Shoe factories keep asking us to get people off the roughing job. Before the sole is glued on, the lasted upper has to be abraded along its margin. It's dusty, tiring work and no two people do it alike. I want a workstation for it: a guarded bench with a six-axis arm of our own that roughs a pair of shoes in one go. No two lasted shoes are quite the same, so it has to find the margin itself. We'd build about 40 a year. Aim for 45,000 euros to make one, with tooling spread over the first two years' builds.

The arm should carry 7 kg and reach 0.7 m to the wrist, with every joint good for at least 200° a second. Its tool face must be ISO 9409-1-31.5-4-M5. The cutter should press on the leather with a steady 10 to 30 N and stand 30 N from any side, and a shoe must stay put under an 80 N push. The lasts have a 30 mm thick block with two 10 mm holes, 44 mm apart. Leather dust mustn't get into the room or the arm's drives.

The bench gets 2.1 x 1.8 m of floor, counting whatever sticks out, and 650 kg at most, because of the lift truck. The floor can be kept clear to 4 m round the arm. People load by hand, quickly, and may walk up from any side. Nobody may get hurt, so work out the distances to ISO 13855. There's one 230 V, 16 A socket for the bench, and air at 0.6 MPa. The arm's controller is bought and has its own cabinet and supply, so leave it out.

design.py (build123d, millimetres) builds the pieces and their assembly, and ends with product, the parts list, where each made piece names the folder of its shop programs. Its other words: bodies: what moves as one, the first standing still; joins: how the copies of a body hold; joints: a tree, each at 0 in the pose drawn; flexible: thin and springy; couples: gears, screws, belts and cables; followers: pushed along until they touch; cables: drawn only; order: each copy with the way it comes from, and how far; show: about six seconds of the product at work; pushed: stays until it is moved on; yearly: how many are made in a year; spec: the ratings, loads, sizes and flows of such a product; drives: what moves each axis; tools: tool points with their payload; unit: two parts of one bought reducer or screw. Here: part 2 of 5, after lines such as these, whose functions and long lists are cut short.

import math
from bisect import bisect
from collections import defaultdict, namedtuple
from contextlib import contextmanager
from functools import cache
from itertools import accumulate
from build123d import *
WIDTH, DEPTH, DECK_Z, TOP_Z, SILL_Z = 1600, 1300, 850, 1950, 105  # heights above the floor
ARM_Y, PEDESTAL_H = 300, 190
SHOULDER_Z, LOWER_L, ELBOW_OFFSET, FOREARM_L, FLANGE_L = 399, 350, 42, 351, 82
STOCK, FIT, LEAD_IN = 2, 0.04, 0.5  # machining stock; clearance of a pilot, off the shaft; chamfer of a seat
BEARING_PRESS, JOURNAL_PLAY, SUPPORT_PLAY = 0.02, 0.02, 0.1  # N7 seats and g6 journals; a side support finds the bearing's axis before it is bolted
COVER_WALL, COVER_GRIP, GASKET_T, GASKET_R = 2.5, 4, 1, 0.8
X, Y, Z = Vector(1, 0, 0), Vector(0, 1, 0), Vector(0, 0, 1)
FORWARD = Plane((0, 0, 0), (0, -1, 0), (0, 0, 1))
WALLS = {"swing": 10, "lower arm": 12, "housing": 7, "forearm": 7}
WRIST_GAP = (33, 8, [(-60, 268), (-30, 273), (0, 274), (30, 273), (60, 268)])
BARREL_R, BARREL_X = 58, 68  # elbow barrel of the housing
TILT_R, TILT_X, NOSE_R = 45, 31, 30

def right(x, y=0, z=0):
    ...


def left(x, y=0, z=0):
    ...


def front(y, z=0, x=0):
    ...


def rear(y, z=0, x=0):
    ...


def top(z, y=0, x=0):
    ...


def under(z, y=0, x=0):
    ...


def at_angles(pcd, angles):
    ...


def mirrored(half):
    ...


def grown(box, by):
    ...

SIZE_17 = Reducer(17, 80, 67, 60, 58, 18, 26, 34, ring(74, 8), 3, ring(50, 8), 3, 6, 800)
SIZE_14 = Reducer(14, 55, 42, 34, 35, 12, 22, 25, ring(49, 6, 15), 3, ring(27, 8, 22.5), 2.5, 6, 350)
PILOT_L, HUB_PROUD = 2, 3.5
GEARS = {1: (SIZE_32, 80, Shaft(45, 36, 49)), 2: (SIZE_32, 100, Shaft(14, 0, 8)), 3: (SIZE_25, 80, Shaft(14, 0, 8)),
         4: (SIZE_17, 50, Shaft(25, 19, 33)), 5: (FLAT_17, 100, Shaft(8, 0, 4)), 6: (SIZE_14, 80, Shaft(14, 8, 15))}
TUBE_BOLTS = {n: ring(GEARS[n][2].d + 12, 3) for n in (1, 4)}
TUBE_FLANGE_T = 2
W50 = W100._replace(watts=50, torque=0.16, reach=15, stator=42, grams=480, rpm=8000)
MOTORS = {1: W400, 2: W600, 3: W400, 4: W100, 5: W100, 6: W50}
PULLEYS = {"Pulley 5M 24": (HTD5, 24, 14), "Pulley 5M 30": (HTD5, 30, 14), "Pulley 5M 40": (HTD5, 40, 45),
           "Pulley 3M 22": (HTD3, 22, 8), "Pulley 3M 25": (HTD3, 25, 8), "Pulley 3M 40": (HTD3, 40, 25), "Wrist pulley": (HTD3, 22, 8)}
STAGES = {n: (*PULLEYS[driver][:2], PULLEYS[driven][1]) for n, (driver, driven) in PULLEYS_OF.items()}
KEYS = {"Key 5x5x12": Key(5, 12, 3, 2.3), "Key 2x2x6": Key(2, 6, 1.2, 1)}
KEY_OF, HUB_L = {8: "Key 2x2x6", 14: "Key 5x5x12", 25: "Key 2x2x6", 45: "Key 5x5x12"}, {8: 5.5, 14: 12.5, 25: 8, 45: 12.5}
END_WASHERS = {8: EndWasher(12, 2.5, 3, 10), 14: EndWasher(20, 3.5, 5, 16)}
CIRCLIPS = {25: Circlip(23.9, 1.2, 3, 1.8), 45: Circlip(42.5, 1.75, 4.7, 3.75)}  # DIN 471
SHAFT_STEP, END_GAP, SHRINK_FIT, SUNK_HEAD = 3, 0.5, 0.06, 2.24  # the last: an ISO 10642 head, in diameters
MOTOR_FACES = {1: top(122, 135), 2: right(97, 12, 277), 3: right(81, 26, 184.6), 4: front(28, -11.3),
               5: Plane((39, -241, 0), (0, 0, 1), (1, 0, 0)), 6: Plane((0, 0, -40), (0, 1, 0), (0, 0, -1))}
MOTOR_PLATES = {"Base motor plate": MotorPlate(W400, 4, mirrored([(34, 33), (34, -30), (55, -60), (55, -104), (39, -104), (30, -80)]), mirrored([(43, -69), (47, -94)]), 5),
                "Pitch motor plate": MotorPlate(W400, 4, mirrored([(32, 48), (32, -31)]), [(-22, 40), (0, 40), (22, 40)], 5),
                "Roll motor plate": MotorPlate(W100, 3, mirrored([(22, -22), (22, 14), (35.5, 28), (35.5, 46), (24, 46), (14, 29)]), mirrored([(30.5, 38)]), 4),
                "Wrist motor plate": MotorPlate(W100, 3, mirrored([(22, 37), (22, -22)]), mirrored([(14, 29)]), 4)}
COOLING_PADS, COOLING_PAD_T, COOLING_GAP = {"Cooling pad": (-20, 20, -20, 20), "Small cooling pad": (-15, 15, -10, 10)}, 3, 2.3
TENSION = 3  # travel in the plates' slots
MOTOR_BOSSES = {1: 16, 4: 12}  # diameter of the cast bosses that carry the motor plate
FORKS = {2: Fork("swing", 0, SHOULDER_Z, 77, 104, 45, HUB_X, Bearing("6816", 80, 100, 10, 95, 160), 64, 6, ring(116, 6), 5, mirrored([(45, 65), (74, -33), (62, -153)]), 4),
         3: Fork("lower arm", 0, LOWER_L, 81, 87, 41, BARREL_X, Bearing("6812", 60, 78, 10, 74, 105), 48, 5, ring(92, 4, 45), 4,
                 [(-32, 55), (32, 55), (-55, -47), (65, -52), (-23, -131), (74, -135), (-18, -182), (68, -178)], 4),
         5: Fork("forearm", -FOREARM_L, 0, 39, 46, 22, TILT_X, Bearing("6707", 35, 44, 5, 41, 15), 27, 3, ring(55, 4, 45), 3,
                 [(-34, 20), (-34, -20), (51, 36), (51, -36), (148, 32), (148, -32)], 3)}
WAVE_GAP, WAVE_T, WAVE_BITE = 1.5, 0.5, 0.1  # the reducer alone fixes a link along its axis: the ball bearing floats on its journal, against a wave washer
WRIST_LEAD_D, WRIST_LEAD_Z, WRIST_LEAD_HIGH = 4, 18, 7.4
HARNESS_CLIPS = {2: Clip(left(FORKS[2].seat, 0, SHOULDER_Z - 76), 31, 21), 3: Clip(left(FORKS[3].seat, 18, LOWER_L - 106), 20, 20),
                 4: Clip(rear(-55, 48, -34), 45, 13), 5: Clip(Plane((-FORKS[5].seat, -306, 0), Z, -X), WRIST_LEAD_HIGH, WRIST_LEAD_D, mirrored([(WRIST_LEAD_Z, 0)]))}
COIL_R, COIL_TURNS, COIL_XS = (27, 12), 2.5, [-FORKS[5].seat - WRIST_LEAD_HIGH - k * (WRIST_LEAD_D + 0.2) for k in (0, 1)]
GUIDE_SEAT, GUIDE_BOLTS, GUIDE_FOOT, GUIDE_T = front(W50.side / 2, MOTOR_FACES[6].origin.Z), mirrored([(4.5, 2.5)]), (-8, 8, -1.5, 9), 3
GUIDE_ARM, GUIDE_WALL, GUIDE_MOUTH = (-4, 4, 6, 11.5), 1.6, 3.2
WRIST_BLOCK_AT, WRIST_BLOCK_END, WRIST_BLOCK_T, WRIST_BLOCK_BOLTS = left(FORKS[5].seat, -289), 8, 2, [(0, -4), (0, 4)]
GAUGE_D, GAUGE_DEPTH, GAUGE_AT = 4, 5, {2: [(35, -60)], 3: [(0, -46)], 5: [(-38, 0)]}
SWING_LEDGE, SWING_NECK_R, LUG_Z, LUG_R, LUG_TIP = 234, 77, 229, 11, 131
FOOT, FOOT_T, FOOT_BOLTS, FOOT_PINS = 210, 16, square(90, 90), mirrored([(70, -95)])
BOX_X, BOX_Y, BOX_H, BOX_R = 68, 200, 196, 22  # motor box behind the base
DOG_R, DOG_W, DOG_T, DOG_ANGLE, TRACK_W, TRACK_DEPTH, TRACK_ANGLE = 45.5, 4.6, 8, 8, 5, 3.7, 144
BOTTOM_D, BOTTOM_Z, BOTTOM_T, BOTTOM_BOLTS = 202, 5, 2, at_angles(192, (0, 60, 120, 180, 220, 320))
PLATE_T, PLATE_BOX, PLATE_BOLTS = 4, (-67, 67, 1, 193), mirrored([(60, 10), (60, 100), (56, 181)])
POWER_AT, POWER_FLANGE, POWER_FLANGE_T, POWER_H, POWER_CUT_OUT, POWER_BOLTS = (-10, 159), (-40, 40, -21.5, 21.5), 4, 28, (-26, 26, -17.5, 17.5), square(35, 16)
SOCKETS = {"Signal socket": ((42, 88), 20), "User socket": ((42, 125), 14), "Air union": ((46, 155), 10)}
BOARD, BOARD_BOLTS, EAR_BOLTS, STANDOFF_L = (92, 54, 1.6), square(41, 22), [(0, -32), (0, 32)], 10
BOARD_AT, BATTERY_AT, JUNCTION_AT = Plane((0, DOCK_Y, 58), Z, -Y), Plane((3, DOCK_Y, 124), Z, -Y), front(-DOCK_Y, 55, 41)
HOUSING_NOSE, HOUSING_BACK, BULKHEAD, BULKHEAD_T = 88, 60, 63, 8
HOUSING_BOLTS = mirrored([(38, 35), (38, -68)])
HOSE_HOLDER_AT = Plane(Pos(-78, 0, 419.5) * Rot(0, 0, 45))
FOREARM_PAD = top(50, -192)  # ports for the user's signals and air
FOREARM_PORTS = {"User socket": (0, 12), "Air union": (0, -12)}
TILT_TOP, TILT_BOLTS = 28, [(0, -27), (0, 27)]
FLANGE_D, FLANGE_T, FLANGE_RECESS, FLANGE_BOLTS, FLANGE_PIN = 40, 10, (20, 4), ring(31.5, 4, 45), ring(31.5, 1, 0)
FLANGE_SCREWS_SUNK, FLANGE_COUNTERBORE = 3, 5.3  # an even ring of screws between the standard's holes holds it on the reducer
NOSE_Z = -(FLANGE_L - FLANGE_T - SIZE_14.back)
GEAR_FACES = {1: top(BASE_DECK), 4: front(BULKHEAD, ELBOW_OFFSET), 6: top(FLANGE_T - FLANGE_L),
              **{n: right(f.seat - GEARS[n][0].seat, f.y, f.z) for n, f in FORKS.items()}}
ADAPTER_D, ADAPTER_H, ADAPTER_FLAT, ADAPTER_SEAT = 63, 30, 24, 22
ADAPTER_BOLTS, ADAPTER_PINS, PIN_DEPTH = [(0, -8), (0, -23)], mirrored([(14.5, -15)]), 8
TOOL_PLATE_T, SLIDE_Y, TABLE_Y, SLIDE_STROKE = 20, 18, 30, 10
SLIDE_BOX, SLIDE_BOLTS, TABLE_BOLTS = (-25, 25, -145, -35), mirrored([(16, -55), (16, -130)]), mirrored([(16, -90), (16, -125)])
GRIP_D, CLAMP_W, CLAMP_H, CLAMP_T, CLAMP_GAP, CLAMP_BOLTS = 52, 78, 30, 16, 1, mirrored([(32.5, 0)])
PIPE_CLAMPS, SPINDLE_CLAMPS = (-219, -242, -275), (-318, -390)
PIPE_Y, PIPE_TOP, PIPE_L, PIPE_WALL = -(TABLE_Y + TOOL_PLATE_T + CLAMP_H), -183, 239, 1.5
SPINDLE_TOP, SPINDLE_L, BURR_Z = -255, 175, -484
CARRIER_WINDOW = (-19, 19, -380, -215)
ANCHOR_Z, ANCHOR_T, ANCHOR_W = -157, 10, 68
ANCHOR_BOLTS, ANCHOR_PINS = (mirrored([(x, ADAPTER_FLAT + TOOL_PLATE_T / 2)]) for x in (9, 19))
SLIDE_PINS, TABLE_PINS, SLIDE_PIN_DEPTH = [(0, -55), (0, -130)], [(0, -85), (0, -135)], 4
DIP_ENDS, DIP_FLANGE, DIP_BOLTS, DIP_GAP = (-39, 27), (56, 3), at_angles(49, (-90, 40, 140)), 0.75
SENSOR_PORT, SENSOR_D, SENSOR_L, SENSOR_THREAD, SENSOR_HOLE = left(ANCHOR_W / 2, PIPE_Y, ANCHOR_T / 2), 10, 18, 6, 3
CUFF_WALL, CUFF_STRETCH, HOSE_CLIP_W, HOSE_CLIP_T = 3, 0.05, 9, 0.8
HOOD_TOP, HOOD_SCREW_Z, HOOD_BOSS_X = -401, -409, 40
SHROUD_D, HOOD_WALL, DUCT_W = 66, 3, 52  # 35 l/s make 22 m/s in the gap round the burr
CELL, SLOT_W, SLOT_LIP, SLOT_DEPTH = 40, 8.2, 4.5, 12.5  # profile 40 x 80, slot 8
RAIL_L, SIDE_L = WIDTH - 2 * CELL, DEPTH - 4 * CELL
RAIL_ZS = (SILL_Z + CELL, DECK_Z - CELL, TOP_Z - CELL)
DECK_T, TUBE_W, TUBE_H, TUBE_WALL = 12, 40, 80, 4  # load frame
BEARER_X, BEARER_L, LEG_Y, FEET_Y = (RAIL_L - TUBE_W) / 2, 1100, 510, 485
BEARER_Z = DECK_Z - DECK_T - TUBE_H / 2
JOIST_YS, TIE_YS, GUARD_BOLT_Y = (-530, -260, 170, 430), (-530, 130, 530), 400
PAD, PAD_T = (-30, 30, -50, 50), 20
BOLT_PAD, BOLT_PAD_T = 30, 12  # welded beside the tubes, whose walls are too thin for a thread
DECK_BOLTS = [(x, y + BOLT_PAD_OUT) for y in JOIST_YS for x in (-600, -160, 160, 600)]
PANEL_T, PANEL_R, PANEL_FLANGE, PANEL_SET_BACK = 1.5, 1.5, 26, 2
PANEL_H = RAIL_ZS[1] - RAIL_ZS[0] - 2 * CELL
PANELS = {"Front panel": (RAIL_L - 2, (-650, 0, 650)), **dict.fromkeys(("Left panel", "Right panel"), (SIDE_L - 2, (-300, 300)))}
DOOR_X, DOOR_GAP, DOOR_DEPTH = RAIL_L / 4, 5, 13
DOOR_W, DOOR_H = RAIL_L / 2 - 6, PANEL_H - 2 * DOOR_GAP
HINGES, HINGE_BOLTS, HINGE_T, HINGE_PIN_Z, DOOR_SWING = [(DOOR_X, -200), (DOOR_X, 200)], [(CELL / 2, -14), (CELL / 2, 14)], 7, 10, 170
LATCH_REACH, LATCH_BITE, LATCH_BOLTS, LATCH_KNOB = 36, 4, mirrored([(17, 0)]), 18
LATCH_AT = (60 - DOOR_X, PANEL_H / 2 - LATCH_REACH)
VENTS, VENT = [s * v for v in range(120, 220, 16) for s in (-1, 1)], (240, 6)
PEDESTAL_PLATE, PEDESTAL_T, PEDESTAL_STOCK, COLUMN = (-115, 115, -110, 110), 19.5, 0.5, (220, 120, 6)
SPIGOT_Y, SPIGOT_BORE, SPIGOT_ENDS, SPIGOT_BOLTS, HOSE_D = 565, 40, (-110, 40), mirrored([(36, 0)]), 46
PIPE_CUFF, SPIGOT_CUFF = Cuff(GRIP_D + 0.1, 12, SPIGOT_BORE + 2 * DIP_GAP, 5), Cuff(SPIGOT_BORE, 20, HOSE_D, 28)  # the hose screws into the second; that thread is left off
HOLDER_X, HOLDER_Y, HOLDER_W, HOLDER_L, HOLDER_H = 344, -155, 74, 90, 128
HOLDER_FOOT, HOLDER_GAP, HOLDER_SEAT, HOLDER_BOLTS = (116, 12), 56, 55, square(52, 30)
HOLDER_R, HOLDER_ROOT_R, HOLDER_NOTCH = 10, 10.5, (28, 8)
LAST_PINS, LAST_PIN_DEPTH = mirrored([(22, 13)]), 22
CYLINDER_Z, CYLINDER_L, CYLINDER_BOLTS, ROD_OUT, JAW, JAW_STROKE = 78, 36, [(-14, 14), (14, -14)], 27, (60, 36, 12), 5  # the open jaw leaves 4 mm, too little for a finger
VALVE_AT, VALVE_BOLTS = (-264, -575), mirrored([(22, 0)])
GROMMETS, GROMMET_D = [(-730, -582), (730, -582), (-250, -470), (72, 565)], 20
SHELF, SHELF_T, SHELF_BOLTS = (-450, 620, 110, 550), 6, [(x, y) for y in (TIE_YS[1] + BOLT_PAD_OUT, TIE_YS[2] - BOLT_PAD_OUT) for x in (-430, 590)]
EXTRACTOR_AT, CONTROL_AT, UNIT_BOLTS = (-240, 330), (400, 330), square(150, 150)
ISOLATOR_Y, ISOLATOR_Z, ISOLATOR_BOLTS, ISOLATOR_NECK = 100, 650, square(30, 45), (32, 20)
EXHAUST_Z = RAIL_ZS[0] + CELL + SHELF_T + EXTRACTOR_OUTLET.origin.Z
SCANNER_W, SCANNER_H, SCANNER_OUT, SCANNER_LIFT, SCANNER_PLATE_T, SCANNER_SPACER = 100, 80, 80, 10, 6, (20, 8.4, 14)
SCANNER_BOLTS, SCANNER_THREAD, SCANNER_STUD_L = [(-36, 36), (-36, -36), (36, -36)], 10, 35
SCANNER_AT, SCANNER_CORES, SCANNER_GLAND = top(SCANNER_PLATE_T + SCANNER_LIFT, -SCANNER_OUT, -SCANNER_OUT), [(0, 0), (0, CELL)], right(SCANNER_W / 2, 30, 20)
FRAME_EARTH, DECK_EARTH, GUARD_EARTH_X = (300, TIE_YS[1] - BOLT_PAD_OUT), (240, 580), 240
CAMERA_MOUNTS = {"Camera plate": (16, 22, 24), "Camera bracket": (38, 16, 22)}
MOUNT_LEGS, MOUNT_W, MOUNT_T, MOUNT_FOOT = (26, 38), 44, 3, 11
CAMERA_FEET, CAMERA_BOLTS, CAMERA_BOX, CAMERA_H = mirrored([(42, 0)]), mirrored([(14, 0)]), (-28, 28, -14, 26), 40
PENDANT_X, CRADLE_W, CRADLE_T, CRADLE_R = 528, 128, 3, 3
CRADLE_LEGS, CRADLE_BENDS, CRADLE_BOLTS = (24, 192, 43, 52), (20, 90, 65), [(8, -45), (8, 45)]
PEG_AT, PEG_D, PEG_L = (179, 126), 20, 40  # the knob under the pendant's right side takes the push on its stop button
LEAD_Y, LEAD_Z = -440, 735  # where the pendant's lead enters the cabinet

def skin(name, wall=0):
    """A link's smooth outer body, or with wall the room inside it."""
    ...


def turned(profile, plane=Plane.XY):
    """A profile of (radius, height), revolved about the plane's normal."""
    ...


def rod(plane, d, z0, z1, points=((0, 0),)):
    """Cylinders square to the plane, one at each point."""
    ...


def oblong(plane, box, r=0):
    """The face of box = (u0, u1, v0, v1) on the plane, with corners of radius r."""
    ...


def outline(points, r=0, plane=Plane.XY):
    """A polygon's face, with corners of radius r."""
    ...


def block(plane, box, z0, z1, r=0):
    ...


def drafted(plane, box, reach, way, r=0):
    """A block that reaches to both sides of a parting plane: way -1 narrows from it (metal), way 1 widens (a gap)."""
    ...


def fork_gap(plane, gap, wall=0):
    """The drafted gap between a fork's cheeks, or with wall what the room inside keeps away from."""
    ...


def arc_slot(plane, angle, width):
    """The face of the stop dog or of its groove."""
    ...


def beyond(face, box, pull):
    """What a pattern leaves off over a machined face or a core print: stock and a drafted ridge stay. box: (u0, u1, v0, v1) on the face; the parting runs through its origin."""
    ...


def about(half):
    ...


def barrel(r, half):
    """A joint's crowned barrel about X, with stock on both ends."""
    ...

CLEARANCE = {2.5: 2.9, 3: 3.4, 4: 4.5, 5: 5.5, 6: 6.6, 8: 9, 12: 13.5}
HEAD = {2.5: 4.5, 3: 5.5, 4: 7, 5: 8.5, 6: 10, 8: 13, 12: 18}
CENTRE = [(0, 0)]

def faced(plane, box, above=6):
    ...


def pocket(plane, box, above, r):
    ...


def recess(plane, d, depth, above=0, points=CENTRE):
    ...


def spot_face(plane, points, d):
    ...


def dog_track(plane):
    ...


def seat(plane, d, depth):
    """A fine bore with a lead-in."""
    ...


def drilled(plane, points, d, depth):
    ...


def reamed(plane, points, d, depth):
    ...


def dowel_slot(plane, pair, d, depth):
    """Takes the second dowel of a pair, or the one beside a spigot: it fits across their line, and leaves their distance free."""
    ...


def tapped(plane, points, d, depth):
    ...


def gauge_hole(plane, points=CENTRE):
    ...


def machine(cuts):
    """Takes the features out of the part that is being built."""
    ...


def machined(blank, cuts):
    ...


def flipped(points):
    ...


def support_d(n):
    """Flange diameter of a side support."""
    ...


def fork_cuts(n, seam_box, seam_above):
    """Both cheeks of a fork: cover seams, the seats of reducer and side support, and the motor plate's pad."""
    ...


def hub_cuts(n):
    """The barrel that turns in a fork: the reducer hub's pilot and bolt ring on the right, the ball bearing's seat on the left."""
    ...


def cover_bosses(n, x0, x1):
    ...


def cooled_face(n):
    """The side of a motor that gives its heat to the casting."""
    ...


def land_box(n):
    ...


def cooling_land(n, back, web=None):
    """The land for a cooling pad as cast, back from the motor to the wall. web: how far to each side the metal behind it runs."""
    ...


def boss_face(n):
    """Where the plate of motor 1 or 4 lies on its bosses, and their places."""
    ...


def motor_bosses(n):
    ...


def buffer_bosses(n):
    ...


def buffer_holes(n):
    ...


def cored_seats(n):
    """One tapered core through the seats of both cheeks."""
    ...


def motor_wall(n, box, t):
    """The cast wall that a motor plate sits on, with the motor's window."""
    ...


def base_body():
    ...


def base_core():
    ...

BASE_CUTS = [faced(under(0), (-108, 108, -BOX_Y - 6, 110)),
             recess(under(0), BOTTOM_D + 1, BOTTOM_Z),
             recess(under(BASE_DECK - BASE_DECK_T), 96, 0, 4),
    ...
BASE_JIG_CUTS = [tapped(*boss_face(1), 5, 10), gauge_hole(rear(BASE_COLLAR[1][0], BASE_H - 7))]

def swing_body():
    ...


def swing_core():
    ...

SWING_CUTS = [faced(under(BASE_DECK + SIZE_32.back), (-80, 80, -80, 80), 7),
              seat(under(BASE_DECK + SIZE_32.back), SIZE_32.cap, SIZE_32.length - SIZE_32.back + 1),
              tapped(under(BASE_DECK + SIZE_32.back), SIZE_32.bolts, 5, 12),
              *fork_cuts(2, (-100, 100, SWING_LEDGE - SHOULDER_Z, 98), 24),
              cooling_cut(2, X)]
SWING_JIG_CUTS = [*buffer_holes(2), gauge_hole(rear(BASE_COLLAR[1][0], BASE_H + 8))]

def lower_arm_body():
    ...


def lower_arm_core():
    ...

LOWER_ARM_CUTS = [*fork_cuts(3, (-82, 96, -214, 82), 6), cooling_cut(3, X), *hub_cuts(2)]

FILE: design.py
LOWER_ARM_JIG_CUTS = [tapped(HOSE_HOLDER_AT, CENTRE, 8, 13), *buffer_holes(3)]


def elbow_housing_body():
    with BuildPart() as body:
        add(skin("housing"))
        add([beyond(face, (-62, 62, -60, 110), X) for face in (rear(HOUSING_BACK), front(HOUSING_NOSE))], mode=Mode.SUBTRACT)
        end = BARREL_X + STOCK
        add(turned([(0, -end), (BARREL_R - 2, -end), (BARREL_R, 0), (BARREL_R - 2, end), (0, end)], right(0)))
        add(turned([(0, 53), (44, 53), (46, end), (0, end)], right(0)), mode=Mode.SUBTRACT)
    return body.part


def elbow_housing_core():
    f = FORKS[3]
    with BuildPart() as core:
        add(skin("housing", WALLS["housing"]))
        add(block(front(BULKHEAD - BULKHEAD_T - STOCK), (-70, 70, -60, 110), 0, 60), mode=Mode.SUBTRACT)
        add(cooling_land(4, 22), mode=Mode.SUBTRACT)
        add(rod(right(0), 104, f.inside - STOCK, 70), mode=Mode.SUBTRACT)
        add(block(right(0), (-BULKHEAD, 0, -22, 22), f.inside - STOCK, 70), mode=Mode.SUBTRACT)  # joins the hub's seat to the bulkhead
        add(rod(rear(HOUSING_BACK, ELBOW_OFFSET), 10.5, -16, 4, HOUSING_BOLTS) + motor_bosses(4), mode=Mode.SUBTRACT)
        add(turned([(0, 30), (35, 30), (33, 92), (0, 92)], left(0)))
        add(turned([(0, 40), (18, 40), (18, BULKHEAD + 4), (38, BULKHEAD + 4), (38, 120), (0, 120)], front(0, ELBOW_OFFSET)))
        add([beyond(front(114, ELBOW_OFFSET), about(40), X), beyond(rear(72), (-62, 62, -60, 110), X)], mode=Mode.SUBTRACT)
    return core.part


ELBOW_HOUSING_CUTS = [*hub_cuts(3),
                      pocket(Plane(cooled_face(4).offset(COOLING_GAP).origin, Y, -X), grown(land_box(4), 4), 2 * STOCK, 10.5),
                      faced(front(HOUSING_NOSE, ELBOW_OFFSET), (-56, 56, -58, 56), 7),
                      recess(front(HOUSING_NOSE, ELBOW_OFFSET), SIZE_17.d + 3, HOUSING_NOSE - BULKHEAD - PILOT_L),
                      seat(front(BULKHEAD + PILOT_L, ELBOW_OFFSET), SIZE_17.hub, PILOT_L),
                      recess(front(BULKHEAD, ELBOW_OFFSET), 43, BULKHEAD_T + 3),
                      drilled(front(BULKHEAD, ELBOW_OFFSET), SIZE_17.hub_bolts, CLEARANCE[3], BULKHEAD_T + 3),
                      tapped(front(BULKHEAD + PILOT_L), [tuple(HARNESS_CLIPS[4].seat.origin)[::2]], 4, BULKHEAD_T + 6),
                      dog_track(front(HOUSING_NOSE, ELBOW_OFFSET)),
                      faced(rear(HOUSING_BACK), (-58, 58, -48, 98)),
                      recess(rear(BULKHEAD_T - BULKHEAD, ELBOW_OFFSET), 56, 0, 4),
                      spot_face(rear(BULKHEAD_T - BULKHEAD, MOTOR_FACES[4].origin.Z), CENTRE, 28),
                      spot_face(*boss_face(4), MOTOR_BOSSES[4] + 2),
                      spot_face(HARNESS_CLIPS[4].seat, CENTRE, MOTOR_BOSSES[4] + 2),
                      tapped(rear(HOUSING_BACK, ELBOW_OFFSET), HOUSING_BOLTS, 4, 9)]
ELBOW_HOUSING_JIG_CUTS = [tapped(*boss_face(4), 4, 9), gauge_hole(top(94.5, 7 - HOUSING_NOSE))]
FOREARM_ROOT = BULKHEAD + SIZE_17.back


def forearm_body():
    f = FORKS[5]
    with BuildPart() as body:
        add(skin("forearm"))
        add(fork_gap(FORWARD, WRIST_GAP), mode=Mode.SUBTRACT)
        add([beyond(side(f.seam, -295), (-127, 127, -50, 50), Z) for side in (right, left)], mode=Mode.SUBTRACT)
        add(beyond(rear(-FOREARM_ROOT), about(54), Z), mode=Mode.SUBTRACT)
        add(Solid.make_loft([oblong(FOREARM_PAD.offset(z), grown((-13, 13, -25, 25), g), 12 + g).outer_wire() for z, g in ((-9, 4), (STOCK, 0))], ruled=True))
    return body.part


def forearm_core():
    f = FORKS[5]
    with BuildPart() as core:
        add(skin("forearm", WALLS["forearm"]))
        add(fork_gap(FORWARD, WRIST_GAP, 5), mode=Mode.SUBTRACT)
        add(block(front(80), (-60, 60, -60, 60), 0, 22), mode=Mode.SUBTRACT)
        add([block(right(x), (-410, -276, -60, 60), 0, 10) for x in (f.half, -f.half - 10)], mode=Mode.SUBTRACT)
        add(motor_wall(5, (-60, 60, -32, 45), 6), mode=Mode.SUBTRACT)
        add(cover_bosses(5, f.seat - 4, f.seam + 3.5) + buffer_bosses(5), mode=Mode.SUBTRACT)
        add(cored_seats(5))
        add(rod(front(0), 54, 55, 110))
        add(beyond(rear(-62), about(30), Z), mode=Mode.SUBTRACT)
        add([drafted(top(0), (u, u + 16, -236, -193), 26, -1) for u in (f.seam - 3, -f.seam - 13)])
    return core.part


FOREARM_CUTS = [faced(rear(-FOREARM_ROOT), (-53, 53, -53, 53), 7),
                seat(rear(-FOREARM_ROOT), SIZE_17.cap, SIZE_17.length - SIZE_17.back + 1),
                tapped(rear(-FOREARM_ROOT), SIZE_17.bolts, 3, 9.5),
                dog_track(rear(-FOREARM_ROOT)),
                *fork_cuts(5, (-56, 183, -54, 54), 5),
                pocket(WRIST_BLOCK_AT, (-18, WRIST_BLOCK_END + 2, -WRIST_LEAD_Z - 10, WRIST_LEAD_Z + 10), 2 * STOCK, 4.5),
                tapped(WRIST_BLOCK_AT, WRIST_BLOCK_BOLTS, 3, 7),
                faced(FOREARM_PAD, (-16, 16, -28, 28), 3),
                *[tapped(FOREARM_PAD, [p], SOCKETS[name][1], 16) for name, p in FOREARM_PORTS.items()]]
FOREARM_JIG_CUTS = [*buffer_holes(5), gauge_hole(top(50.5, -FOREARM_ROOT - 7))]


def tilt_body_body():
    with BuildPart() as body:
        add(barrel(TILT_R, TILT_X))
        add(turned([(0, NOSE_Z - 4), (NOSE_R - 1, NOSE_Z - 4), (NOSE_R, -45), (NOSE_R, -20), (0, -20)]))
        for face in (right(TILT_X), left(TILT_X), top(TILT_TOP), under(NOSE_Z)):
            add(beyond(face, about(TILT_R + 2), Y), mode=Mode.SUBTRACT)
    return body.part


def tilt_body_core():
    with BuildPart() as core:
        add(drafted(front(0), (-18.5, 18.5, MOTOR_FACES[6].origin.Z + 3, 56), 18, -1, 5))
        add(rod(left(0), 34, 0, 60))
        add(beyond(left(54), about(20), Y), mode=Mode.SUBTRACT)
    return core.part


NOSE = MOTOR_FACES[6].offset(MOTOR_FACES[6].origin.Z - NOSE_Z)
TILT_BODY_CUTS = [faced(top(TILT_TOP), (-38, 38, -38, 38), 7),
                  pocket(top(MOTOR_FACES[6].origin.Z), (-21, 21, -21, 21), TILT_TOP - MOTOR_FACES[6].origin.Z, 8.5),
                  tapped(top(TILT_TOP), TILT_BOLTS, 3, 7),
                  faced(NOSE, (-31, 31, -31, 31), 7),
                  seat(NOSE, SIZE_14.cap, 3.5),
                  seat(NOSE, W50.pilot, 11.5)._replace(edge=0),
                  recess(NOSE, 8, 4.5, 0, W50.bolts),
                  drilled(NOSE, W50.bolts, CLEARANCE[4], 10.5),
                  tapped(under(NOSE_Z), [(u, -v) for u, v in SIZE_14.bolts], 3, 7),
                  *hub_cuts(5)]
TILT_BODY_JIG_CUTS = [gauge_hole(front(TILT_R))]


def link(body, core, cuts):
    with BuildPart() as part:
        add(body)
        add(core, mode=Mode.SUBTRACT)
        machine(cuts)
    return part.part


def make_base():
    return link(base_body(), base_core(), BASE_CUTS + BASE_JIG_CUTS)


def make_swing():
    return link(swing_body(), swing_core(), SWING_CUTS + SWING_JIG_CUTS)


def make_lower_arm():
    return link(lower_arm_body(), lower_arm_core(), LOWER_ARM_CUTS + LOWER_ARM_JIG_CUTS)


def make_elbow_housing():
    return link(elbow_housing_body(), elbow_housing_core(), ELBOW_HOUSING_CUTS + ELBOW_HOUSING_JIG_CUTS)


def make_forearm():
    return link(forearm_body(), forearm_core(), FOREARM_CUTS + FOREARM_JIG_CUTS)


def make_tilt_body():
    return link(tilt_body_body(), tilt_body_core(), TILT_BODY_CUTS + TILT_BODY_JIG_CUTS)


# ---------------------------------------------------------------- covers, cut from the links' skins
Seam = namedtuple("Seam", "skin plane box bolts screw column")
# Where a screw's well grazes the skin it opens to the side, and its wall ends in a blunt lip. By the screw's number: the way out, and the lip's height over the gasket
WELL_MOUTHS = {"swing": {0: (55, 6), 5: (125, 6)}, "arm": {0: (120, 6), 1: (60, 6), 2: (190, 6), 3: (5, 8), 4: (195, 15)}}
WRIST_LAND = 1  # the wrist's covers meet their seam at a flat angle, so their rim ends in an upright land


def fork_seam(n, box, column):
    f = FORKS[n]
    return Seam(f.skin, right(f.seam, f.y, f.z), box, f.cover_bolts, f.cover_screw, column)


SEAMS = {"swing": fork_seam(2, (-120, 120, SWING_LEDGE + 0.5 - SHOULDER_Z, 100), 16), "arm": fork_seam(3, (-100, 100, -230, 90), 17),
         "wrist": fork_seam(5, (-60, 180, -60, 60), 14.5), "elbow": Seam("housing", rear(HOUSING_BACK, ELBOW_OFFSET), (-70, 70, -100, 70), HOUSING_BOLTS, 4, 16)}


BELT_PANEL, BELT_PANEL_X = (-18, 128, -18, 18), 64  # raised over the wrist's belt


def belt_panel(wall):
    levels = ((FORKS[5].seam + 4, 6 - wall), (BELT_PANEL_X - wall, -0.6 * wall))
    return Solid.make_loft([oblong(right(x, -FOREARM_L), grown(BELT_PANEL, g), BELT_PANEL[3] - 1 + g).outer_wire() for x, g in levels], ruled=True)


@cache
def cover(name, raised=False):
    s = SEAMS[name]
    plane, well = s.plane.offset(GASKET_T), HEAD[s.screw] + 1
    with BuildPart() as room:
        add([skin(s.skin, COVER_WALL), *[belt_panel(COVER_WALL)] * raised])
        add(block(plane, grown(s.box, -COVER_WALL), -1, 60), mode=Mode.INTERSECT)
        add(rod(plane, s.column, -2, 61, s.bolts), mode=Mode.SUBTRACT)
    with BuildPart() as part:
        add([skin(s.skin), *[belt_panel(0)] * raised])
        add(block(plane, s.box, 0, 60), mode=Mode.INTERSECT)
        add(room.part, mode=Mode.SUBTRACT)
        add(rod(plane, CLEARANCE[s.screw], -1, 60, s.bolts), mode=Mode.SUBTRACT)
        add(rod(plane, well, COVER_GRIP, 60, s.bolts), mode=Mode.SUBTRACT)
        for k, (way, lip) in WELL_MOUTHS.get(name, {}).items():
            add(block(Plane(plane.location * Pos(*s.bolts[k]) * Rot(0, 0, way)), (0, s.column, -well / 2, well / 2), lip, 60), mode=Mode.SUBTRACT)
        if name == "wrist":
            extrude((skin(s.skin) & oblong(plane.offset(WRIST_LAND), s.box)).face(), 30, both=True, mode=Mode.INTERSECT)
    return part.part


def make_gasket(name):
    """The cover's rim in rubber, lying flat; it keeps leather dust off the belts."""
    s = SEAMS[name]
    plane = s.plane.offset(GASKET_T)
    rim = cover(name).faces().sort_by(Axis(plane.origin, plane.z_dir))[0]
    with BuildPart() as part:
        extrude(plane.to_local_coords(rim), GASKET_T, dir=(0, 0, 1))
        upright = part.edges().group_by(Axis.Z, tol_digits=2)[1]
        fillet([e for e in upright if any(abs(2 * math.dist(tuple(e.center())[:2], p) - s.column) < 0.1 for p in s.bolts)], GASKET_R)
    return part.part


def make_swing_cover():
    return cover("swing")


def make_arm_belt_cover():
    return cover("arm")


def make_arm_cable_cover():
    with BuildPart() as part:
        add(cover("arm"))
        mirror(about=Plane.YZ, mode=Mode.REPLACE)
    return part.part


def make_wrist_cover():
    return cover("wrist")


def make_wrist_belt_cover():
    return cover("wrist", True)


def make_elbow_cover():
    return cover("elbow")


def make_tilt_cap():
    with BuildPart() as part:
        add(barrel(TILT_R, TILT_X))
        add(block(top(TILT_TOP), (-TILT_X, TILT_X, -32.5, 32.5), 0, 30), mode=Mode.INTERSECT)
        add(block(top(TILT_TOP), (-27, 27, -20, 20), 0, 9, 6), mode=Mode.SUBTRACT)
        add(rod(top(TILT_TOP), CLEARANCE[3], 0, 20, TILT_BOLTS), mode=Mode.SUBTRACT)
        add(rod(top(TILT_TOP), HEAD[3] + 1, 3, 20, TILT_BOLTS), mode=Mode.SUBTRACT)
    return part.part


def make_lead_guide():
    """Its origin is on axis 5. The leads are pushed into its eye through the mouth"""
    near, far = (-x - W50.side / 2 for x in COIL_XS)
    eye, rim = right(0, COIL_R[1], (near + far) / 2), WRIST_LEAD_D / 2 + GUIDE_WALL
    with BuildPart() as part:
        add([block(Plane.XY, GUIDE_FOOT, 0, GUIDE_T, 3), block(Plane.XY, GUIDE_ARM, 0, near, 1), block(Plane.XY, (*GUIDE_ARM[:3], COIL_R[1] + rim), near - rim, far + rim, 1)])
        with BuildSketch(eye):
            SlotCenterToCenter(far - near, WRIST_LEAD_D, 90)
            Rectangle(2 * rim, GUIDE_MOUTH, align=(Align.MIN, Align.CENTER))
        revolve(axis=Axis.Z, mode=Mode.SUBTRACT)
        add(rod(Plane.XY, CLEARANCE[3], 0, GUIDE_T, GUIDE_BOLTS), mode=Mode.SUBTRACT)
    return part.part


# ---------------------------------------------------------------- turned pieces: outside and inside as (radius, height), from the end that is cut first
Round = namedtuple("Round", "outside inside cuts")


def side_support(n):
    """Hollow journal of a fork's ball bearing; the harness passes through it"""
    f, c = FORKS[n], LEAD_IN
    shoulder, journal, pilot, rim, bore = f.half - f.seat, (f.bearing.bore - JOURNAL_PLAY) / 2, (f.bearing.d + 2 - SUPPORT_PLAY) / 2, support_d(n) / 2, f.bore / 2
    tip, land = shoulder - f.bearing.width, journal + f.bearing.width / 4
    return Round([(journal - c, tip), (journal, tip + c), (journal, shoulder + WAVE_GAP), (land, shoulder + WAVE_GAP), (land, shoulder + 3), (pilot - c, shoulder + 3),
                  (pilot, shoulder + 3 + c), (pilot, 0), (rim, 0), (rim, f.flange_t - c), (rim - c, f.flange_t)],
                 [(bore + 1, tip), (bore, tip + 1), (bore, f.flange_t - 2), (bore + 2, f.flange_t)],
                 [drilled(top(f.flange_t), f.bolts, CLEARANCE[f.screw], f.flange_t + 0.5),
                  *[drilled(top(f.flange_t), [p], CLEARANCE[GAUGE_D], f.flange_t + 0.5) for p in GAUGE_AT[n] if math.hypot(*p) < rim]])


def tip_r(belt, teeth):
    return round(teeth * belt.pitch / (2 * math.pi) - belt.line, 2)


def pulley(name):
    """Where the hub is shorter than the pulley, the end washer lies sunk in it: in the wrist pulley from the flange's side."""
    belt, teeth, d = PULLEYS[name]
    r, h, b, c = tip_r(belt, teeth), belt.flange + belt.face, d / 2, 0.3
    low = h - HUB_L[d] if name == "Wrist pulley" else 0
    high = low + HUB_L[d]
    bore = [(b + c, high), (b, high - c), (b, low + c), (b + c, low)]
    if HUB_L[d] < h:
        well = END_WASHERS[d].d / 2 + 0.25
        bore = [*bore, (well, low), (well, 0)] if low else [(well, h), (well, high), *bore]
    return Round([(r, h), (r, belt.flange), (r + belt.back + 0.8, belt.flange), (r + belt.back + 0.8, 0)], bore, [])


def keyway(name):
    """Width of a pulley's keyway, and how far it reaches from the axis."""
    d = PULLEYS[name][2]
    return KEYS[KEY_OF[d]].w, d / 2 + KEYS[KEY_OF[d]].in_hub


def belt_span(n):
    """The reducer's axis, seen from the motor's."""
    return tuple(MOTOR_FACES[n].to_local_coords(GEAR_FACES[n].origin))[:2]


def pulley_place(n, on_motor):
    """The two flanges of a stage lie on opposite sides of the belt."""
    belt, shoulder = STAGES[n][0], MOTOR_FACES[n].offset(MOTORS[n].reach)
    return shoulder if on_motor else Plane(shoulder.location * Pos(*belt_span(n), belt.face + 2 * belt.flange) * Rot(180, 0, 0))


def pulley_seat(n, on_motor):
    """The shoulder that a pulley stands against; it faces the shaft's end."""
    belt, place = STAGES[n][0], pulley_place(n, on_motor)
    return place if on_motor or n in TUBE_BOLTS else Plane(place.offset(belt.flange + belt.face).origin, place.x_dir, -place.z_dir)


def input_shoulder(n):
    """Its height over the face of the reducer's hub."""
    return round(GEAR_FACES[n].to_local_coords(pulley_seat(n, False).origin).Z, 2)


def shaft_end_l(d):
    return HUB_L[d] + (CIRCLIPS[d].t + CIRCLIPS[d].margin if d in CIRCLIPS else -END_GAP)


def cable_tube(n):
    """Keeps the harness off the spinning hollow shaft"""
    gear, _, shaft = GEARS[n]
    r, end, rim = shaft.bore / 2 - 0.75, input_shoulder(n) - shaft_end_l(shaft.d) - gear.length - 1, shaft.d / 2 + 10
    return Round([(r, end), (r, 0), (rim, 0), (rim, TUBE_FLANGE_T)],
                 [(r - 1, end), (r - 1.5, end + 0.5), (r - 1.5, TUBE_FLANGE_T - 1), (r - 0.5, TUBE_FLANGE_T)],
                 [drilled(top(TUBE_FLANGE_T), TUBE_BOLTS[n], CLEARANCE[3], TUBE_FLANGE_T + 0.5)])


def tool_flange():
    r, a, b, deep, h, c = (FLANGE_D - FIT) / 2, FLANGE_RECESS[0] / 2, SIZE_14.hub / 2, FLANGE_RECESS[1], FLANGE_T + PILOT_L, LEAD_IN
    return Round([(r - c, 0), (r, c), (r, h - c), (r - c, h)],
                 [(a + 0.3, 0), (a, 0.3), (a, deep), (6.5, deep), (6.5, FLANGE_T), (b, FLANGE_T), (b, h - c), (b + c, h)],
                 [recess(under(0), FLANGE_COUNTERBORE, FLANGE_SCREWS_SUNK, 0, SIZE_14.hub_bolts), drilled(under(0), SIZE_14.hub_bolts, CLEARANCE[SIZE_14.hub_screw], FLANGE_T + 0.5),
                  tapped(under(0), FLANGE_BOLTS, 5, h + 2), reamed(under(0), FLANGE_PIN, 5, 6)])


def tool_adapter():
    r, spigot, c = ADAPTER_D / 2, (FLANGE_RECESS[0] - FIT) / 2, LEAD_IN
    return Round([(spigot - c, 3), (spigot, 3 - c), (spigot, 0), (r - 1, 0), (r, -1), (r, 1 - ADAPTER_H), (r - 1, -ADAPTER_H)], [(0, 3), (0, -ADAPTER_H)],
                 [dowel_slot(top(0), CENTRE + FLANGE_PIN, 5, 6),
                  recess(under(-ADAPTER_H), 10, ADAPTER_H - ADAPTER_SEAT, 0, FLANGE_BOLTS), drilled(under(-ADAPTER_SEAT), FLANGE_BOLTS, CLEARANCE[5], ADAPTER_SEAT + 0.5),
                  faced(rear(ADAPTER_FLAT), (-24, 24, -ADAPTER_H - 1, 1), 8), tapped(rear(ADAPTER_FLAT), ADAPTER_BOLTS, 6, 17),
                  reamed(rear(ADAPTER_FLAT), ADAPTER_PINS, 6, PIN_DEPTH)])


def dip_tube():
    (low, high), r, rim, t, c = DIP_ENDS, SPIGOT_BORE / 2, DIP_FLANGE[0] / 2, DIP_FLANGE[1], LEAD_IN
    pilot, bore = r - FIT / 2, r - 2
    return Round([(pilot - c, low), (pilot, low + c), (pilot, 0), (rim, 0), (rim, t), (r, t), (r, high - c), (r - c, high)],
                 [(bore + c, low), (bore, low + c), (bore, high - c), (bore + c, high)],
                 [drilled(top(t), DIP_BOLTS, CLEARANCE[3], t + 0.5), drilled(left(pilot, 0, -ANCHOR_T / 2), CENTRE, SENSOR_HOLE, 3)])


def hose_cuff():
    """Glued on the pipe's end; it closes the pipe round the dip tube."""
    pipe, bore, c = PIPE_CUFF.pipe / 2, PIPE_CUFF.bore / 2, LEAD_IN
    r, low, high = GRIP_D / 2 + CUFF_WALL, -PIPE_CUFF.seat, PIPE_CUFF.lip
    return Round([(r - c, low), (r, low + c), (r, high - c), (r - c, high)], [(pipe + c, low), (pipe, low + c), (pipe, 0), (bore, 0), (bore, high - c), (bore + c, high)], [])


def make_round(shape):
    return machined(turned(shape.outside + shape.inside[::-1]), shape.cuts)


def make_pulley(name):
    (belt, teeth, _), (w, to) = PULLEYS[name], keyway(name)
    r = tip_r(belt, teeth)
    with BuildSketch() as toothed:
        Circle(r)
        with PolarLocations(r - belt.depth + belt.groove, teeth):
            Circle(belt.groove, mode=Mode.SUBTRACT)
        fillet(toothed.vertices(), belt.corner)
    with BuildPart() as part:
        add(make_round(pulley(name)))
        with BuildSketch(top(belt.flange)):
            Circle(r + belt.back)
            add(toothed.sketch, mode=Mode.SUBTRACT)
        extrude(amount=belt.face, mode=Mode.SUBTRACT)
        add(block(Plane.XY, (0, to, -w / 2, w / 2), 0, belt.flange + belt.face), mode=Mode.SUBTRACT)
    return part.part


# ---------------------------------------------------------------- plates: the outline as cut, and what is drilled afterwards
Plate = namedtuple("Plate", "face t cuts")


def pierced(face, *holes, slots=()):
    """holes: (diameter, points); slots: (length, width, angle, points)."""
    with BuildSketch() as flat:
        add(face)
        for d, points in holes:
            with Locations(*points):
                Circle(d / 2, mode=Mode.SUBTRACT)
        for length, width, angle, points in slots:
            with Locations(*points):
                SlotOverall(length, width, angle, mode=Mode.SUBTRACT)
    return flat.sketch.face()


def shifted(points, *centres):
    return [(x + u, y + v) for x, y in centres for u, v in points]


def motor_plate(name):
    p = MOTOR_PLATES[name]
    face = pierced(outline(p.corners, 4), (p.motor.pilot + 0.4, CENTRE), (CLEARANCE[p.motor.screw], p.motor.bolts),
                   slots=[(CLEARANCE[p.screw] + TENSION, CLEARANCE[p.screw], 90, p.slots)])
    return Plate(face, p.t, [])

STANDOFFS = [tuple(at.from_local_coords(p))[::2] for at, bolts in ((BOARD_AT, BOARD_BOLTS), (BATTERY_AT, EAR_BOLTS), (JUNCTION_AT, EAR_BOLTS)) for p in bolts]
HOLDERS = mirrored([(HOLDER_X, HOLDER_Y)])


def bottom_cover():
    return Plate(pierced(Face(Wire.make_circle(BOTTOM_D / 2)), (CLEARANCE[4], [(u, -v) for u, v in BOTTOM_BOLTS])), BOTTOM_T, [])


def connector_plate():
    with BuildSketch() as flat:
        add(oblong(Plane.XY, PLATE_BOX))
        fillet(flat.vertices().group_by(Axis.Y)[-1], BOX_R - 1)
        add(Pos(*POWER_AT) * oblong(Plane.XY, POWER_CUT_OUT, 2), mode=Mode.SUBTRACT)
    return Plate(pierced(flat.sketch.face(), (CLEARANCE[4], PLATE_BOLTS)), PLATE_T,
                 [drilled(top(PLATE_T), flipped(STANDOFFS), 4.2, PLATE_T + 1), tapped(top(PLATE_T), shifted(POWER_BOLTS, POWER_AT), 4, PLATE_T + 2),
                  *(tapped(top(PLATE_T), [p], d, PLATE_T + 3) for p, d in SOCKETS.values())])


def hanger():
    face, end = top(TOOL_PLATE_T), front(-ANCHOR_Z, -ADAPTER_FLAT)
    return Plate(oblong(Plane.XY, (*SLIDE_BOX[:2], ANCHOR_Z, -1), 2), TOOL_PLATE_T,
                 [drilled(face, ADAPTER_BOLTS + SLIDE_BOLTS, CLEARANCE[6], TOOL_PLATE_T + 1), reamed(face, ADAPTER_PINS[:1], 6, TOOL_PLATE_T + 0.5), dowel_slot(face, ADAPTER_PINS, 6, TOOL_PLATE_T + 0.5),
                  reamed(face, SLIDE_PINS, 5, TOOL_PLATE_T + 0.5), tapped(end, ANCHOR_BOLTS, 5, 12), reamed(end, ANCHOR_PINS, 5, 6)])


def hose_anchor():
    half = ANCHOR_W / 2
    with BuildSketch() as flat:
        add(oblong(Plane.XY, (-half, half, PIPE_Y - half, ADAPTER_FLAT + TOOL_PLATE_T), 12))
        add(oblong(Plane.XY, grown((*SLIDE_BOX[:2], -TABLE_Y - TOOL_PLATE_T, SLIDE_Y), 1.5), 2), mode=Mode.SUBTRACT)
    face = top(ANCHOR_T, PIPE_Y)
    return Plate(pierced(flat.sketch.face(), (SPIGOT_BORE - STOCK, [(0, PIPE_Y)])), ANCHOR_T,
                 [seat(face, SPIGOT_BORE, ANCHOR_T + 0.5), reamed(top(ANCHOR_T), ANCHOR_PINS[:1], 5, ANCHOR_T + 0.5), dowel_slot(top(ANCHOR_T), ANCHOR_PINS, 5, ANCHOR_T + 0.5),
                  drilled(top(ANCHOR_T), ANCHOR_BOLTS, CLEARANCE[5], ANCHOR_T + 1), tapped(face, DIP_BOLTS, 3, ANCHOR_T + 1), tapped(SENSOR_PORT, CENTRE, 5, (ANCHOR_W - SPIGOT_BORE) / 2 + 2)])


def carrier():
    with BuildSketch() as flat:
        add(outline(mirrored([(25, -75), (25, -185), (CLAMP_W / 2, -205), (CLAMP_W / 2, -400)]), 4))
        add(oblong(Plane.XY, CARRIER_WINDOW, 10), mode=Mode.SUBTRACT)
    face = flat.sketch.face()
    return Plate(face, TOOL_PLATE_T, [drilled(top(TOOL_PLATE_T), TABLE_BOLTS, CLEARANCE[6], TOOL_PLATE_T + 1), reamed(top(TOOL_PLATE_T), TABLE_PINS, 5, TOOL_PLATE_T + 0.5),
                                      tapped(top(TOOL_PLATE_T), shifted(CLAMP_BOLTS, *[(0, z) for z in PIPE_CLAMPS + SPINDLE_CLAMPS]), 5, TOOL_PLATE_T + 2)])


def deck():
    face = pierced(oblong(Plane.XY, grown((-RAIL_L / 2, RAIL_L / 2, CELL - DEPTH / 2, DEPTH / 2 - CELL), -1), 3),
                   (CLEARANCE[8] + 1, DECK_BOLTS), (GROMMET_D, GROMMETS), (SPIGOT_BORE + 1, [(0, SPIGOT_Y)]))
    up, through = top(DECK_T), DECK_T + 4
    return Plate(face, DECK_T, [tapped(up, shifted(FOOT_BOLTS, (0, ARM_Y)), 12, through), tapped(up, shifted(VALVE_BOLTS, VALVE_AT), 4, through),
                                tapped(up, shifted(HOLDER_BOLTS, *HOLDERS), 5, through), tapped(up, shifted(SPIGOT_BOLTS, (0, SPIGOT_Y)), 6, through),
                                tapped(up, [DECK_EARTH], 8, through), reamed(up, [(x, ARM_Y - y) for x, y in FOOT_PINS], 6, PIN_DEPTH)])


def shelf():
    return Plate(pierced(oblong(Plane.XY, SHELF, 8), (CLEARANCE[8], SHELF_BOLTS)), SHELF_T,
                 [tapped(top(SHELF_T), shifted(UNIT_BOLTS, EXTRACTOR_AT, CONTROL_AT), 6, SHELF_T + 2)])


def pedestal_plate():
    """Both plates turn their ground side away from the column; a hole and a slot take the dowels of the deck below and of the arm's foot above"""
    face = top(PEDESTAL_T)
    return Plate(pierced(oblong(Plane.XY, PEDESTAL_PLATE, 8), (50, CENTRE)), PEDESTAL_T + PEDESTAL_STOCK,
                 [faced(face, PEDESTAL_PLATE, PEDESTAL_STOCK), drilled(face, FOOT_BOLTS, CLEARANCE[12], PEDESTAL_T + 1),
                  reamed(face, FOOT_PINS[:1], 6, PIN_DEPTH + 1), dowel_slot(face, FOOT_PINS, 6, PIN_DEPTH + 1)])


def foot_pad():
    return Plate(oblong(Plane.XY, PAD, 4), PAD_T, [tapped(top(PAD_T), CENTRE, 16, PAD_T + 4)])


def bolt_pad():
    return Plate(oblong(Plane.XY, about(BOLT_PAD / 2), 3), BOLT_PAD_T, [tapped(top(BOLT_PAD_T), CENTRE, 8, BOLT_PAD_T + 3)])


def scanner_plate():
    far, near, half = -SCANNER_OUT - SCANNER_W / 2, SCANNER_W / 2 - SCANNER_OUT, CELL / 2
    face = outline([(far, far), (near, far), (half, -half), (half, CELL + half), (-half, CELL + half), (far, near)], 8)
    return Plate(pierced(face, (CLEARANCE[8], SCANNER_CORES), (6, shifted(SCANNER_BOLTS, (-SCANNER_OUT, -SCANNER_OUT)))), SCANNER_PLATE_T, [])


def make_plate(plate):
    with BuildPart() as part:
        extrude(plate.face, plate.t, dir=(0, 0, 1))
        machine(plate.cuts)
    return part.part


def make_measurement_board():
    w, h, t = BOARD
    return make_plate(Plate(pierced(oblong(Plane.XY, (-w / 2, w / 2, -h / 2, h / 2)), (3.2, BOARD_BOLTS)), t, []))


# ---------------------------------------------------------------- folded sheet: straight legs between bends; holes as (leg, along it, across, diameter), wings and slots as (leg, box)
Folded = namedtuple("Folded", "legs bends width t r holes wings slots", defaults=((), ()))
CORNER_R = 2
CRADLE = Folded(CRADLE_LEGS, CRADLE_BENDS, CRADLE_W, CRADLE_T, CRADLE_R, [*((0, *p, CLEARANCE[5]) for p in CRADLE_BOLTS), (1, *PEG_AT, CLEARANCE[6])],
                [(1, (PEG_AT[0] - 60, PEG_AT[0] - 14, 0, PEG_AT[1] + 11)), (1, (PEG_AT[0] - 60, PEG_AT[0] + 11, PEG_AT[1] - 11, PEG_AT[1] + 11))])
PANEL_HOLE = PANEL_FLANGE + PANEL_R + PANEL_T + PANEL_SET_BACK - CELL / 2


def panel(name):
    width, bolts = PANELS[name]
    exhaust, isolator = (-EXTRACTOR_AT[1], EXHAUST_Z), (ISOLATOR_Y, ISOLATOR_Z)
    openings = {"Left panel": [(SPIGOT_BORE + 1, [exhaust]), (CLEARANCE[6], shifted(SPIGOT_BOLTS, exhaust))],
                "Right panel": [(GROMMET_D, [(LEAD_Y, LEAD_Z)]), (ISOLATOR_NECK[0] + 1, [isolator]), (CLEARANCE[4], shifted(ISOLATOR_BOLTS, isolator))]}
    lead = [(1, z - RAIL_ZS[0] - CELL - PANEL_R - PANEL_T, v, d) for d, points in openings.get(name, ()) for v, z in points]
    return Folded((PANEL_FLANGE, PANEL_H - 2 * (PANEL_R + PANEL_T), PANEL_FLANGE), (90, 90), width, PANEL_T, PANEL_R,
                  [(leg, u, v, CLEARANCE[5]) for leg, u in ((0, PANEL_HOLE), (2, PANEL_FLANGE - PANEL_HOLE)) for v in bolts] + lead)


def service_panel():
    edge = PANEL_R + PANEL_T
    middle, (long, wide) = DOOR_H / 2 - edge, VENT
    holes = ((CLEARANCE[5], shifted(flipped(HINGE_BOLTS), *HINGES)), (CLEARANCE[4], shifted(LATCH_BOLTS, LATCH_AT)), (LATCH_KNOB + 2, [LATCH_AT]))
    return Folded((DOOR_DEPTH - edge, 2 * middle, DOOR_DEPTH - edge), (90, 90), DOOR_W, PANEL_T, PANEL_R, [(1, middle + v, u, d) for d, points in holes for u, v in points],
                  slots=[(1, (middle + v - wide / 2, middle + v + wide / 2, -long / 2, long / 2)) for v in VENTS])


def camera_mount(name):
    """It has the holes for a left and for a right camera."""
    bend, turn, along = CAMERA_MOUNTS[name]
    seats, reach = at_angles(2 * CAMERA_BOLTS[0][0], [a + s * turn for a in (-90, 90) for s in (-1, 1)]), CAMERA_FEET[0][0] + 8
    return Folded(MOUNT_LEGS, (bend,), MOUNT_W, MOUNT_T, MOUNT_T, [*((0, MOUNT_FOOT, v, CLEARANCE[5]) for v, _ in CAMERA_FEET), *((1, along + u, v, CLEARANCE[4]) for u, v in seats)],
                  [(0, (0, 2 * MOUNT_FOOT, -reach, reach))])


def leg_places(sheet):
    places, arm = [Location()], sheet.r + sheet.t
    for length, angle in zip(sheet.legs, sheet.bends):
        places.append(places[-1] * Pos(length, 0, arm) * Rot(0, -angle, 0) * Pos(0, 0, -arm))
    return places


def make_folded(sheet):
    planes, half = [Plane(p) for p in leg_places(sheet)], sheet.width / 2
    with BuildPart() as part:
        for plane, length, angle in zip(planes, sheet.legs, (*sheet.bends, 0)):
            add(block(plane, (0, length, -half, half), 0, sheet.t))
            if angle:
                end = plane.location * oblong(right(length), (-half, half, 0, sheet.t))
                revolve(end, Axis(plane.from_local_coords((length, 0, sheet.r + sheet.t)), -plane.y_dir), angle)
        for boxes, mode in ((sheet.wings, Mode.ADD), (sheet.slots, Mode.SUBTRACT)):
            for leg, box in boxes:
                add(block(planes[leg], box, 0, sheet.t, CORNER_R), mode=mode)
        for leg, u, v, d in sheet.holes:
            add(rod(planes[leg], d, 0, sheet.t, [(u, v)]), mode=Mode.SUBTRACT)
    return part.part


# ---------------------------------------------------------------- sawn pieces, along Z about their middle
Sawn = namedtuple("Sawn", "section length cuts")
POST_L, JOIST_L, LEG_L = TOP_Z - SILL_Z, RAIL_L - 2 * TUBE_W, BEARER_Z - RAIL_ZS[0] - TUBE_H
CORES, TUBE = [(0, -CELL / 2), (0, CELL / 2)], (TUBE_W, TUBE_H, TUBE_WALL)
KEY_ZS = [z + v - (TOP_Z + SILL_Z) / 2 for z in RAIL_ZS for _, v in CORES]  # key holes for the screws that hang in the posts' slots
GUARD_BOLT_Z, GUARD_HOLES = RAIL_ZS[1] - CELL / 2 - BEARER_Z, ((right, 1, CLEARANCE[8]), (left, -1, 16))  # the screws' heads pass the tube's inner wall
SAWN = {"Post": Sawn("profile", POST_L, [drilled(right(CELL / 2), [(-CELL / 2, z) for z in KEY_ZS], 7, CELL), drilled(front(CELL), [(0, z) for z in KEY_ZS], 7, 2 * CELL - 8),
                                          tapped(under(-POST_L / 2), CORES, 8, 12.5)]),
        **{name: Sawn("profile", length, [tapped(end, CORES, 8, 22) for end in (top(length / 2), under(-length / 2))]) for name, length in (("Long rail", RAIL_L), ("Side rail", SIDE_L))},
        **{name: Sawn(TUBE, BEARER_L, [drilled(side(TUBE_W / 2), [(s * z, -GUARD_BOLT_Y), (s * z, GUARD_BOLT_Y)], d, TUBE_WALL + 1) for side, s, d in GUARD_HOLES])
           for name, z in (("Bearer", GUARD_BOLT_Z), ("Sill", CELL / 2))},
        "Joist": Sawn(TUBE, JOIST_L, []),
        "Leg": Sawn(TUBE, LEG_L, []),
        "Pedestal column": Sawn(COLUMN, PEDESTAL_H - 2 * PEDESTAL_T, []),
        "Suction pipe": Sawn((GRIP_D, PIPE_WALL), PIPE_L, [])}


@cache
def stock_section(section):
    with BuildSketch() as shape:
        if section == "profile":
            RectangleRounded(CELL, 2 * CELL, 3)
            slot = outline(mirrored([(SLOT_W / 2, 1), (SLOT_W / 2, -SLOT_LIP), (10, -SLOT_LIP), (10, -7.5), (5, -SLOT_DEPTH)]))
            for _, y in CORES:
                add([Pos(0, y) * Rot(0, 0, a) * Pos(0, CELL / 2) * slot for a in (90, -90, 0 if y > 0 else 180)], mode=Mode.SUBTRACT)
            with GridLocations(CELL - 10, 2 * CELL - 10, 2, 2):
                Rectangle(5, 5, mode=Mode.SUBTRACT)
            add(outline(mirrored([(4, 13), (13, 4), (17, 4), (17, -4), (13, -4), (4, -13)])), mode=Mode.SUBTRACT)
        elif len(section) == 3:
            w, h, wall = section
            RectangleRounded(w, h, wall + 1)
            RectangleRounded(w - 2 * wall, h - 2 * wall, 1, mode=Mode.SUBTRACT)
        else:
            Circle(section[0] / 2)
            Circle(section[0] / 2 - section[1], mode=Mode.SUBTRACT)
    return shape.sketch.face()


def make_sawn(name):
    piece = SAWN[name]
    with BuildPart() as part:
        extrude(stock_section(piece.section), piece.length / 2, both=True)
        machine(piece.cuts)
    return part.part


# ---------------------------------------------------------------- milled and printed pieces of head and last holders
CLAMP_CUTS = [drilled(front(CLAMP_H, CLAMP_T / 2), CLAMP_BOLTS, CLEARANCE[5], CLAMP_H)]
HOLDER_CUTS = [pocket(top(HOLDER_SEAT), (-HOLDER_W / 2 - 12, HOLDER_W / 2 + 12, -HOLDER_GAP / 2, HOLDER_GAP / 2), HOLDER_H - HOLDER_SEAT, 11),
               pocket(top(HOLDER_H - HOLDER_NOTCH[1]), (-HOLDER_NOTCH[0] / 2, HOLDER_NOTCH[0] / 2, -HOLDER_L / 2 - 12, HOLDER_L / 2 + 12), HOLDER_NOTCH[1], 11),
               reamed(top(HOLDER_SEAT), LAST_PINS, 10, LAST_PIN_DEPTH + 1),
               drilled(front(HOLDER_L / 2, CYLINDER_Z), CENTRE, 14, HOLDER_L + 1),
               tapped(front(HOLDER_L / 2, CYLINDER_Z), CYLINDER_BOLTS, 5, 11),
               drilled(under(0), HOLDER_BOLTS, CLEARANCE[5], HOLDER_FOOT[1] + 1)]
JAW_CUTS = [recess(top(JAW[2]), 11, 7), drilled(top(JAW[2]), CENTRE, CLEARANCE[6], JAW[2] + 1)]


def clamp_outline():
    return pierced(oblong(Plane.XY, (-CLAMP_W / 2, CLAMP_W / 2, -CLAMP_H, -CLAMP_GAP / 2), 1.5), (GRIP_D, CENTRE))


def make_clamp_half():
    return make_plate(Plate(clamp_outline(), CLAMP_T, CLAMP_CUTS))


def jaw_outline():
    return oblong(Plane.XY, (-JAW[0] / 2, JAW[0] / 2, -JAW[1] / 2, JAW[1] / 2), 3)


def make_jaw():
    return make_plate(Plate(jaw_outline(), JAW[2], JAW_CUTS))


def dog_outline():
    return arc_slot(Plane.XY, DOG_ANGLE, DOG_W)


def make_stop_dog():
    return make_plate(Plate(dog_outline(), DOG_T, []))


def make_last_holder():
    """A vice for the 30 mm block of a shoe last: two pins take force and torque, and the jaw presses it against the rear cheek."""
    with BuildPart() as part:
        Box(HOLDER_W, HOLDER_L, HOLDER_H, align=(Align.CENTER, Align.CENTER, Align.MIN))
        fillet(part.edges().filter_by(Axis.Y).group_by(Axis.Z)[-1], HOLDER_R)
        Box(HOLDER_FOOT[0], HOLDER_L, HOLDER_FOOT[1], align=(Align.CENTER, Align.CENTER, Align.MIN))
        fillet(part.edges().filter_by(Axis.Y).group_by(Axis.Z)[1].sort_by(Axis.X)[1:3], HOLDER_ROOT_R)
        machine(HOLDER_CUTS)
    return part.part


HOOD_ROWS = [(-419, (-40, 46, -113, -48), 20), (-436, (-45, 58, -115, -43), 18), (-466, (-45, 58, -115, -39), 16), (-480, (-43, 52, -112, -39), 16)]
DUCT = [(-108, -419), (0, -419), (0, -480), (-50, -480), (-108, -446)]


def make_hood():
    """A shroud rings the burr down to 4 mm over the shoe, and a duct leads from it to the pipe; the skirt in front stops what flies under the rim."""
    high, duct = HOOD_ROWS[0][0], outline(DUCT, plane=right(0))
    with BuildPart() as part:
        loft([oblong(top(z), box, r) for z, box, r in HOOD_ROWS])
        loft([oblong(top(z - HOOD_WALL), grown(box, -HOOD_WALL), r - HOOD_WALL) for z, box, r in HOOD_ROWS], mode=Mode.SUBTRACT)
        extrude(duct, DUCT_W / 2, both=True)
        add(rod(Plane.XY, SHROUD_D, BURR_Z, high))
        add(rod(top(0, PIPE_Y), 2 * CLAMP_H, high - 1, HOOD_TOP))
        add(rod(right(0, PIPE_Y, HOOD_SCREW_Z), 14, -HOOD_BOSS_X, HOOD_BOSS_X))
        extrude(Face(duct.outer_wire().offset_2d(-HOOD_WALL)), DUCT_W / 2 - HOOD_WALL, both=True, mode=Mode.SUBTRACT)
        add(rod(Plane.XY, SHROUD_D - 2 * HOOD_WALL, BURR_Z, high - HOOD_WALL), mode=Mode.SUBTRACT)
        add(rod(Plane.XY, GRIP_D + 0.5, high - HOOD_WALL, HOOD_TOP, [(0, 0), (0, PIPE_Y)]), mode=Mode.SUBTRACT)
        add(rod(right(0, PIPE_Y, HOOD_SCREW_Z), 7, -HOOD_BOSS_X, HOOD_BOSS_X), mode=Mode.SUBTRACT)
    return part.part


# ---------------------------------------------------------------- bought parts, to their catalogue sizes
def sleeve(d, bore, length):
    return turned([(bore / 2, 0), (d / 2, 0), (d / 2, length), (bore / 2, length)])


def make_screw(name):
    d, length = map(float, name.rpartition(" M")[2].split("x"))
    r, tip = d / 2, [(0, -length), (d / 2 - 0.4, -length), (d / 2, 0.4 - length), (d / 2, 0)]
    if name.startswith("Button"):
        rim, high = {3: 5.7, 4: 7.6, 5: 9.5, 6: 10.5, 8: 14}[d] / 2, 0.55 * d
        head = [(rim, 0), (rim, 0.15 * high), (0.9 * rim, 0.4 * high), (0.45 * rim, high)]
    elif name.startswith("Countersunk"):
        tip[-1], head, high = (r, r - SUNK_HEAD * r), [(SUNK_HEAD * r, 0)], 0
    else:
        head, high = ([], 0) if name.startswith("Set") else ([(HEAD[d] / 2, 0), (HEAD[d] / 2, d)], d)
    with BuildPart() as part:
        add(turned([*tip, *head, (0, high)]))
        with BuildSketch(top(high)):
            RegularPolygon(0.9 * r if high == d else 0.6 * r, 6)
        extrude(amount=-0.8 * r, mode=Mode.SUBTRACT)
    return part.part


def make_dowel(d, length):
    r = d / 2
    return turned([(0, 0), (r - LEAD_IN, 0), (r, LEAD_IN), (r, length - LEAD_IN), (r - LEAD_IN, length), (0, length)])


NUTS = {5: (8, 4.7, 0), 6: (10, 5.2, 1.8), 12: (18, 10.8, 3.6), 16: (24, 8, 0)}  # across flats, height, nylon collar


def make_nut(d):
    across, high, collar = NUTS[d]
    with BuildPart() as part:
        with BuildSketch():
            RegularPolygon(across / 2, 6, major_radius=False)
        extrude(amount=high)
        add(rod(Plane.XY, across - 1, 0, high + collar))
        add(rod(Plane.XY, d, 0, high + collar), mode=Mode.SUBTRACT)
    return part.part
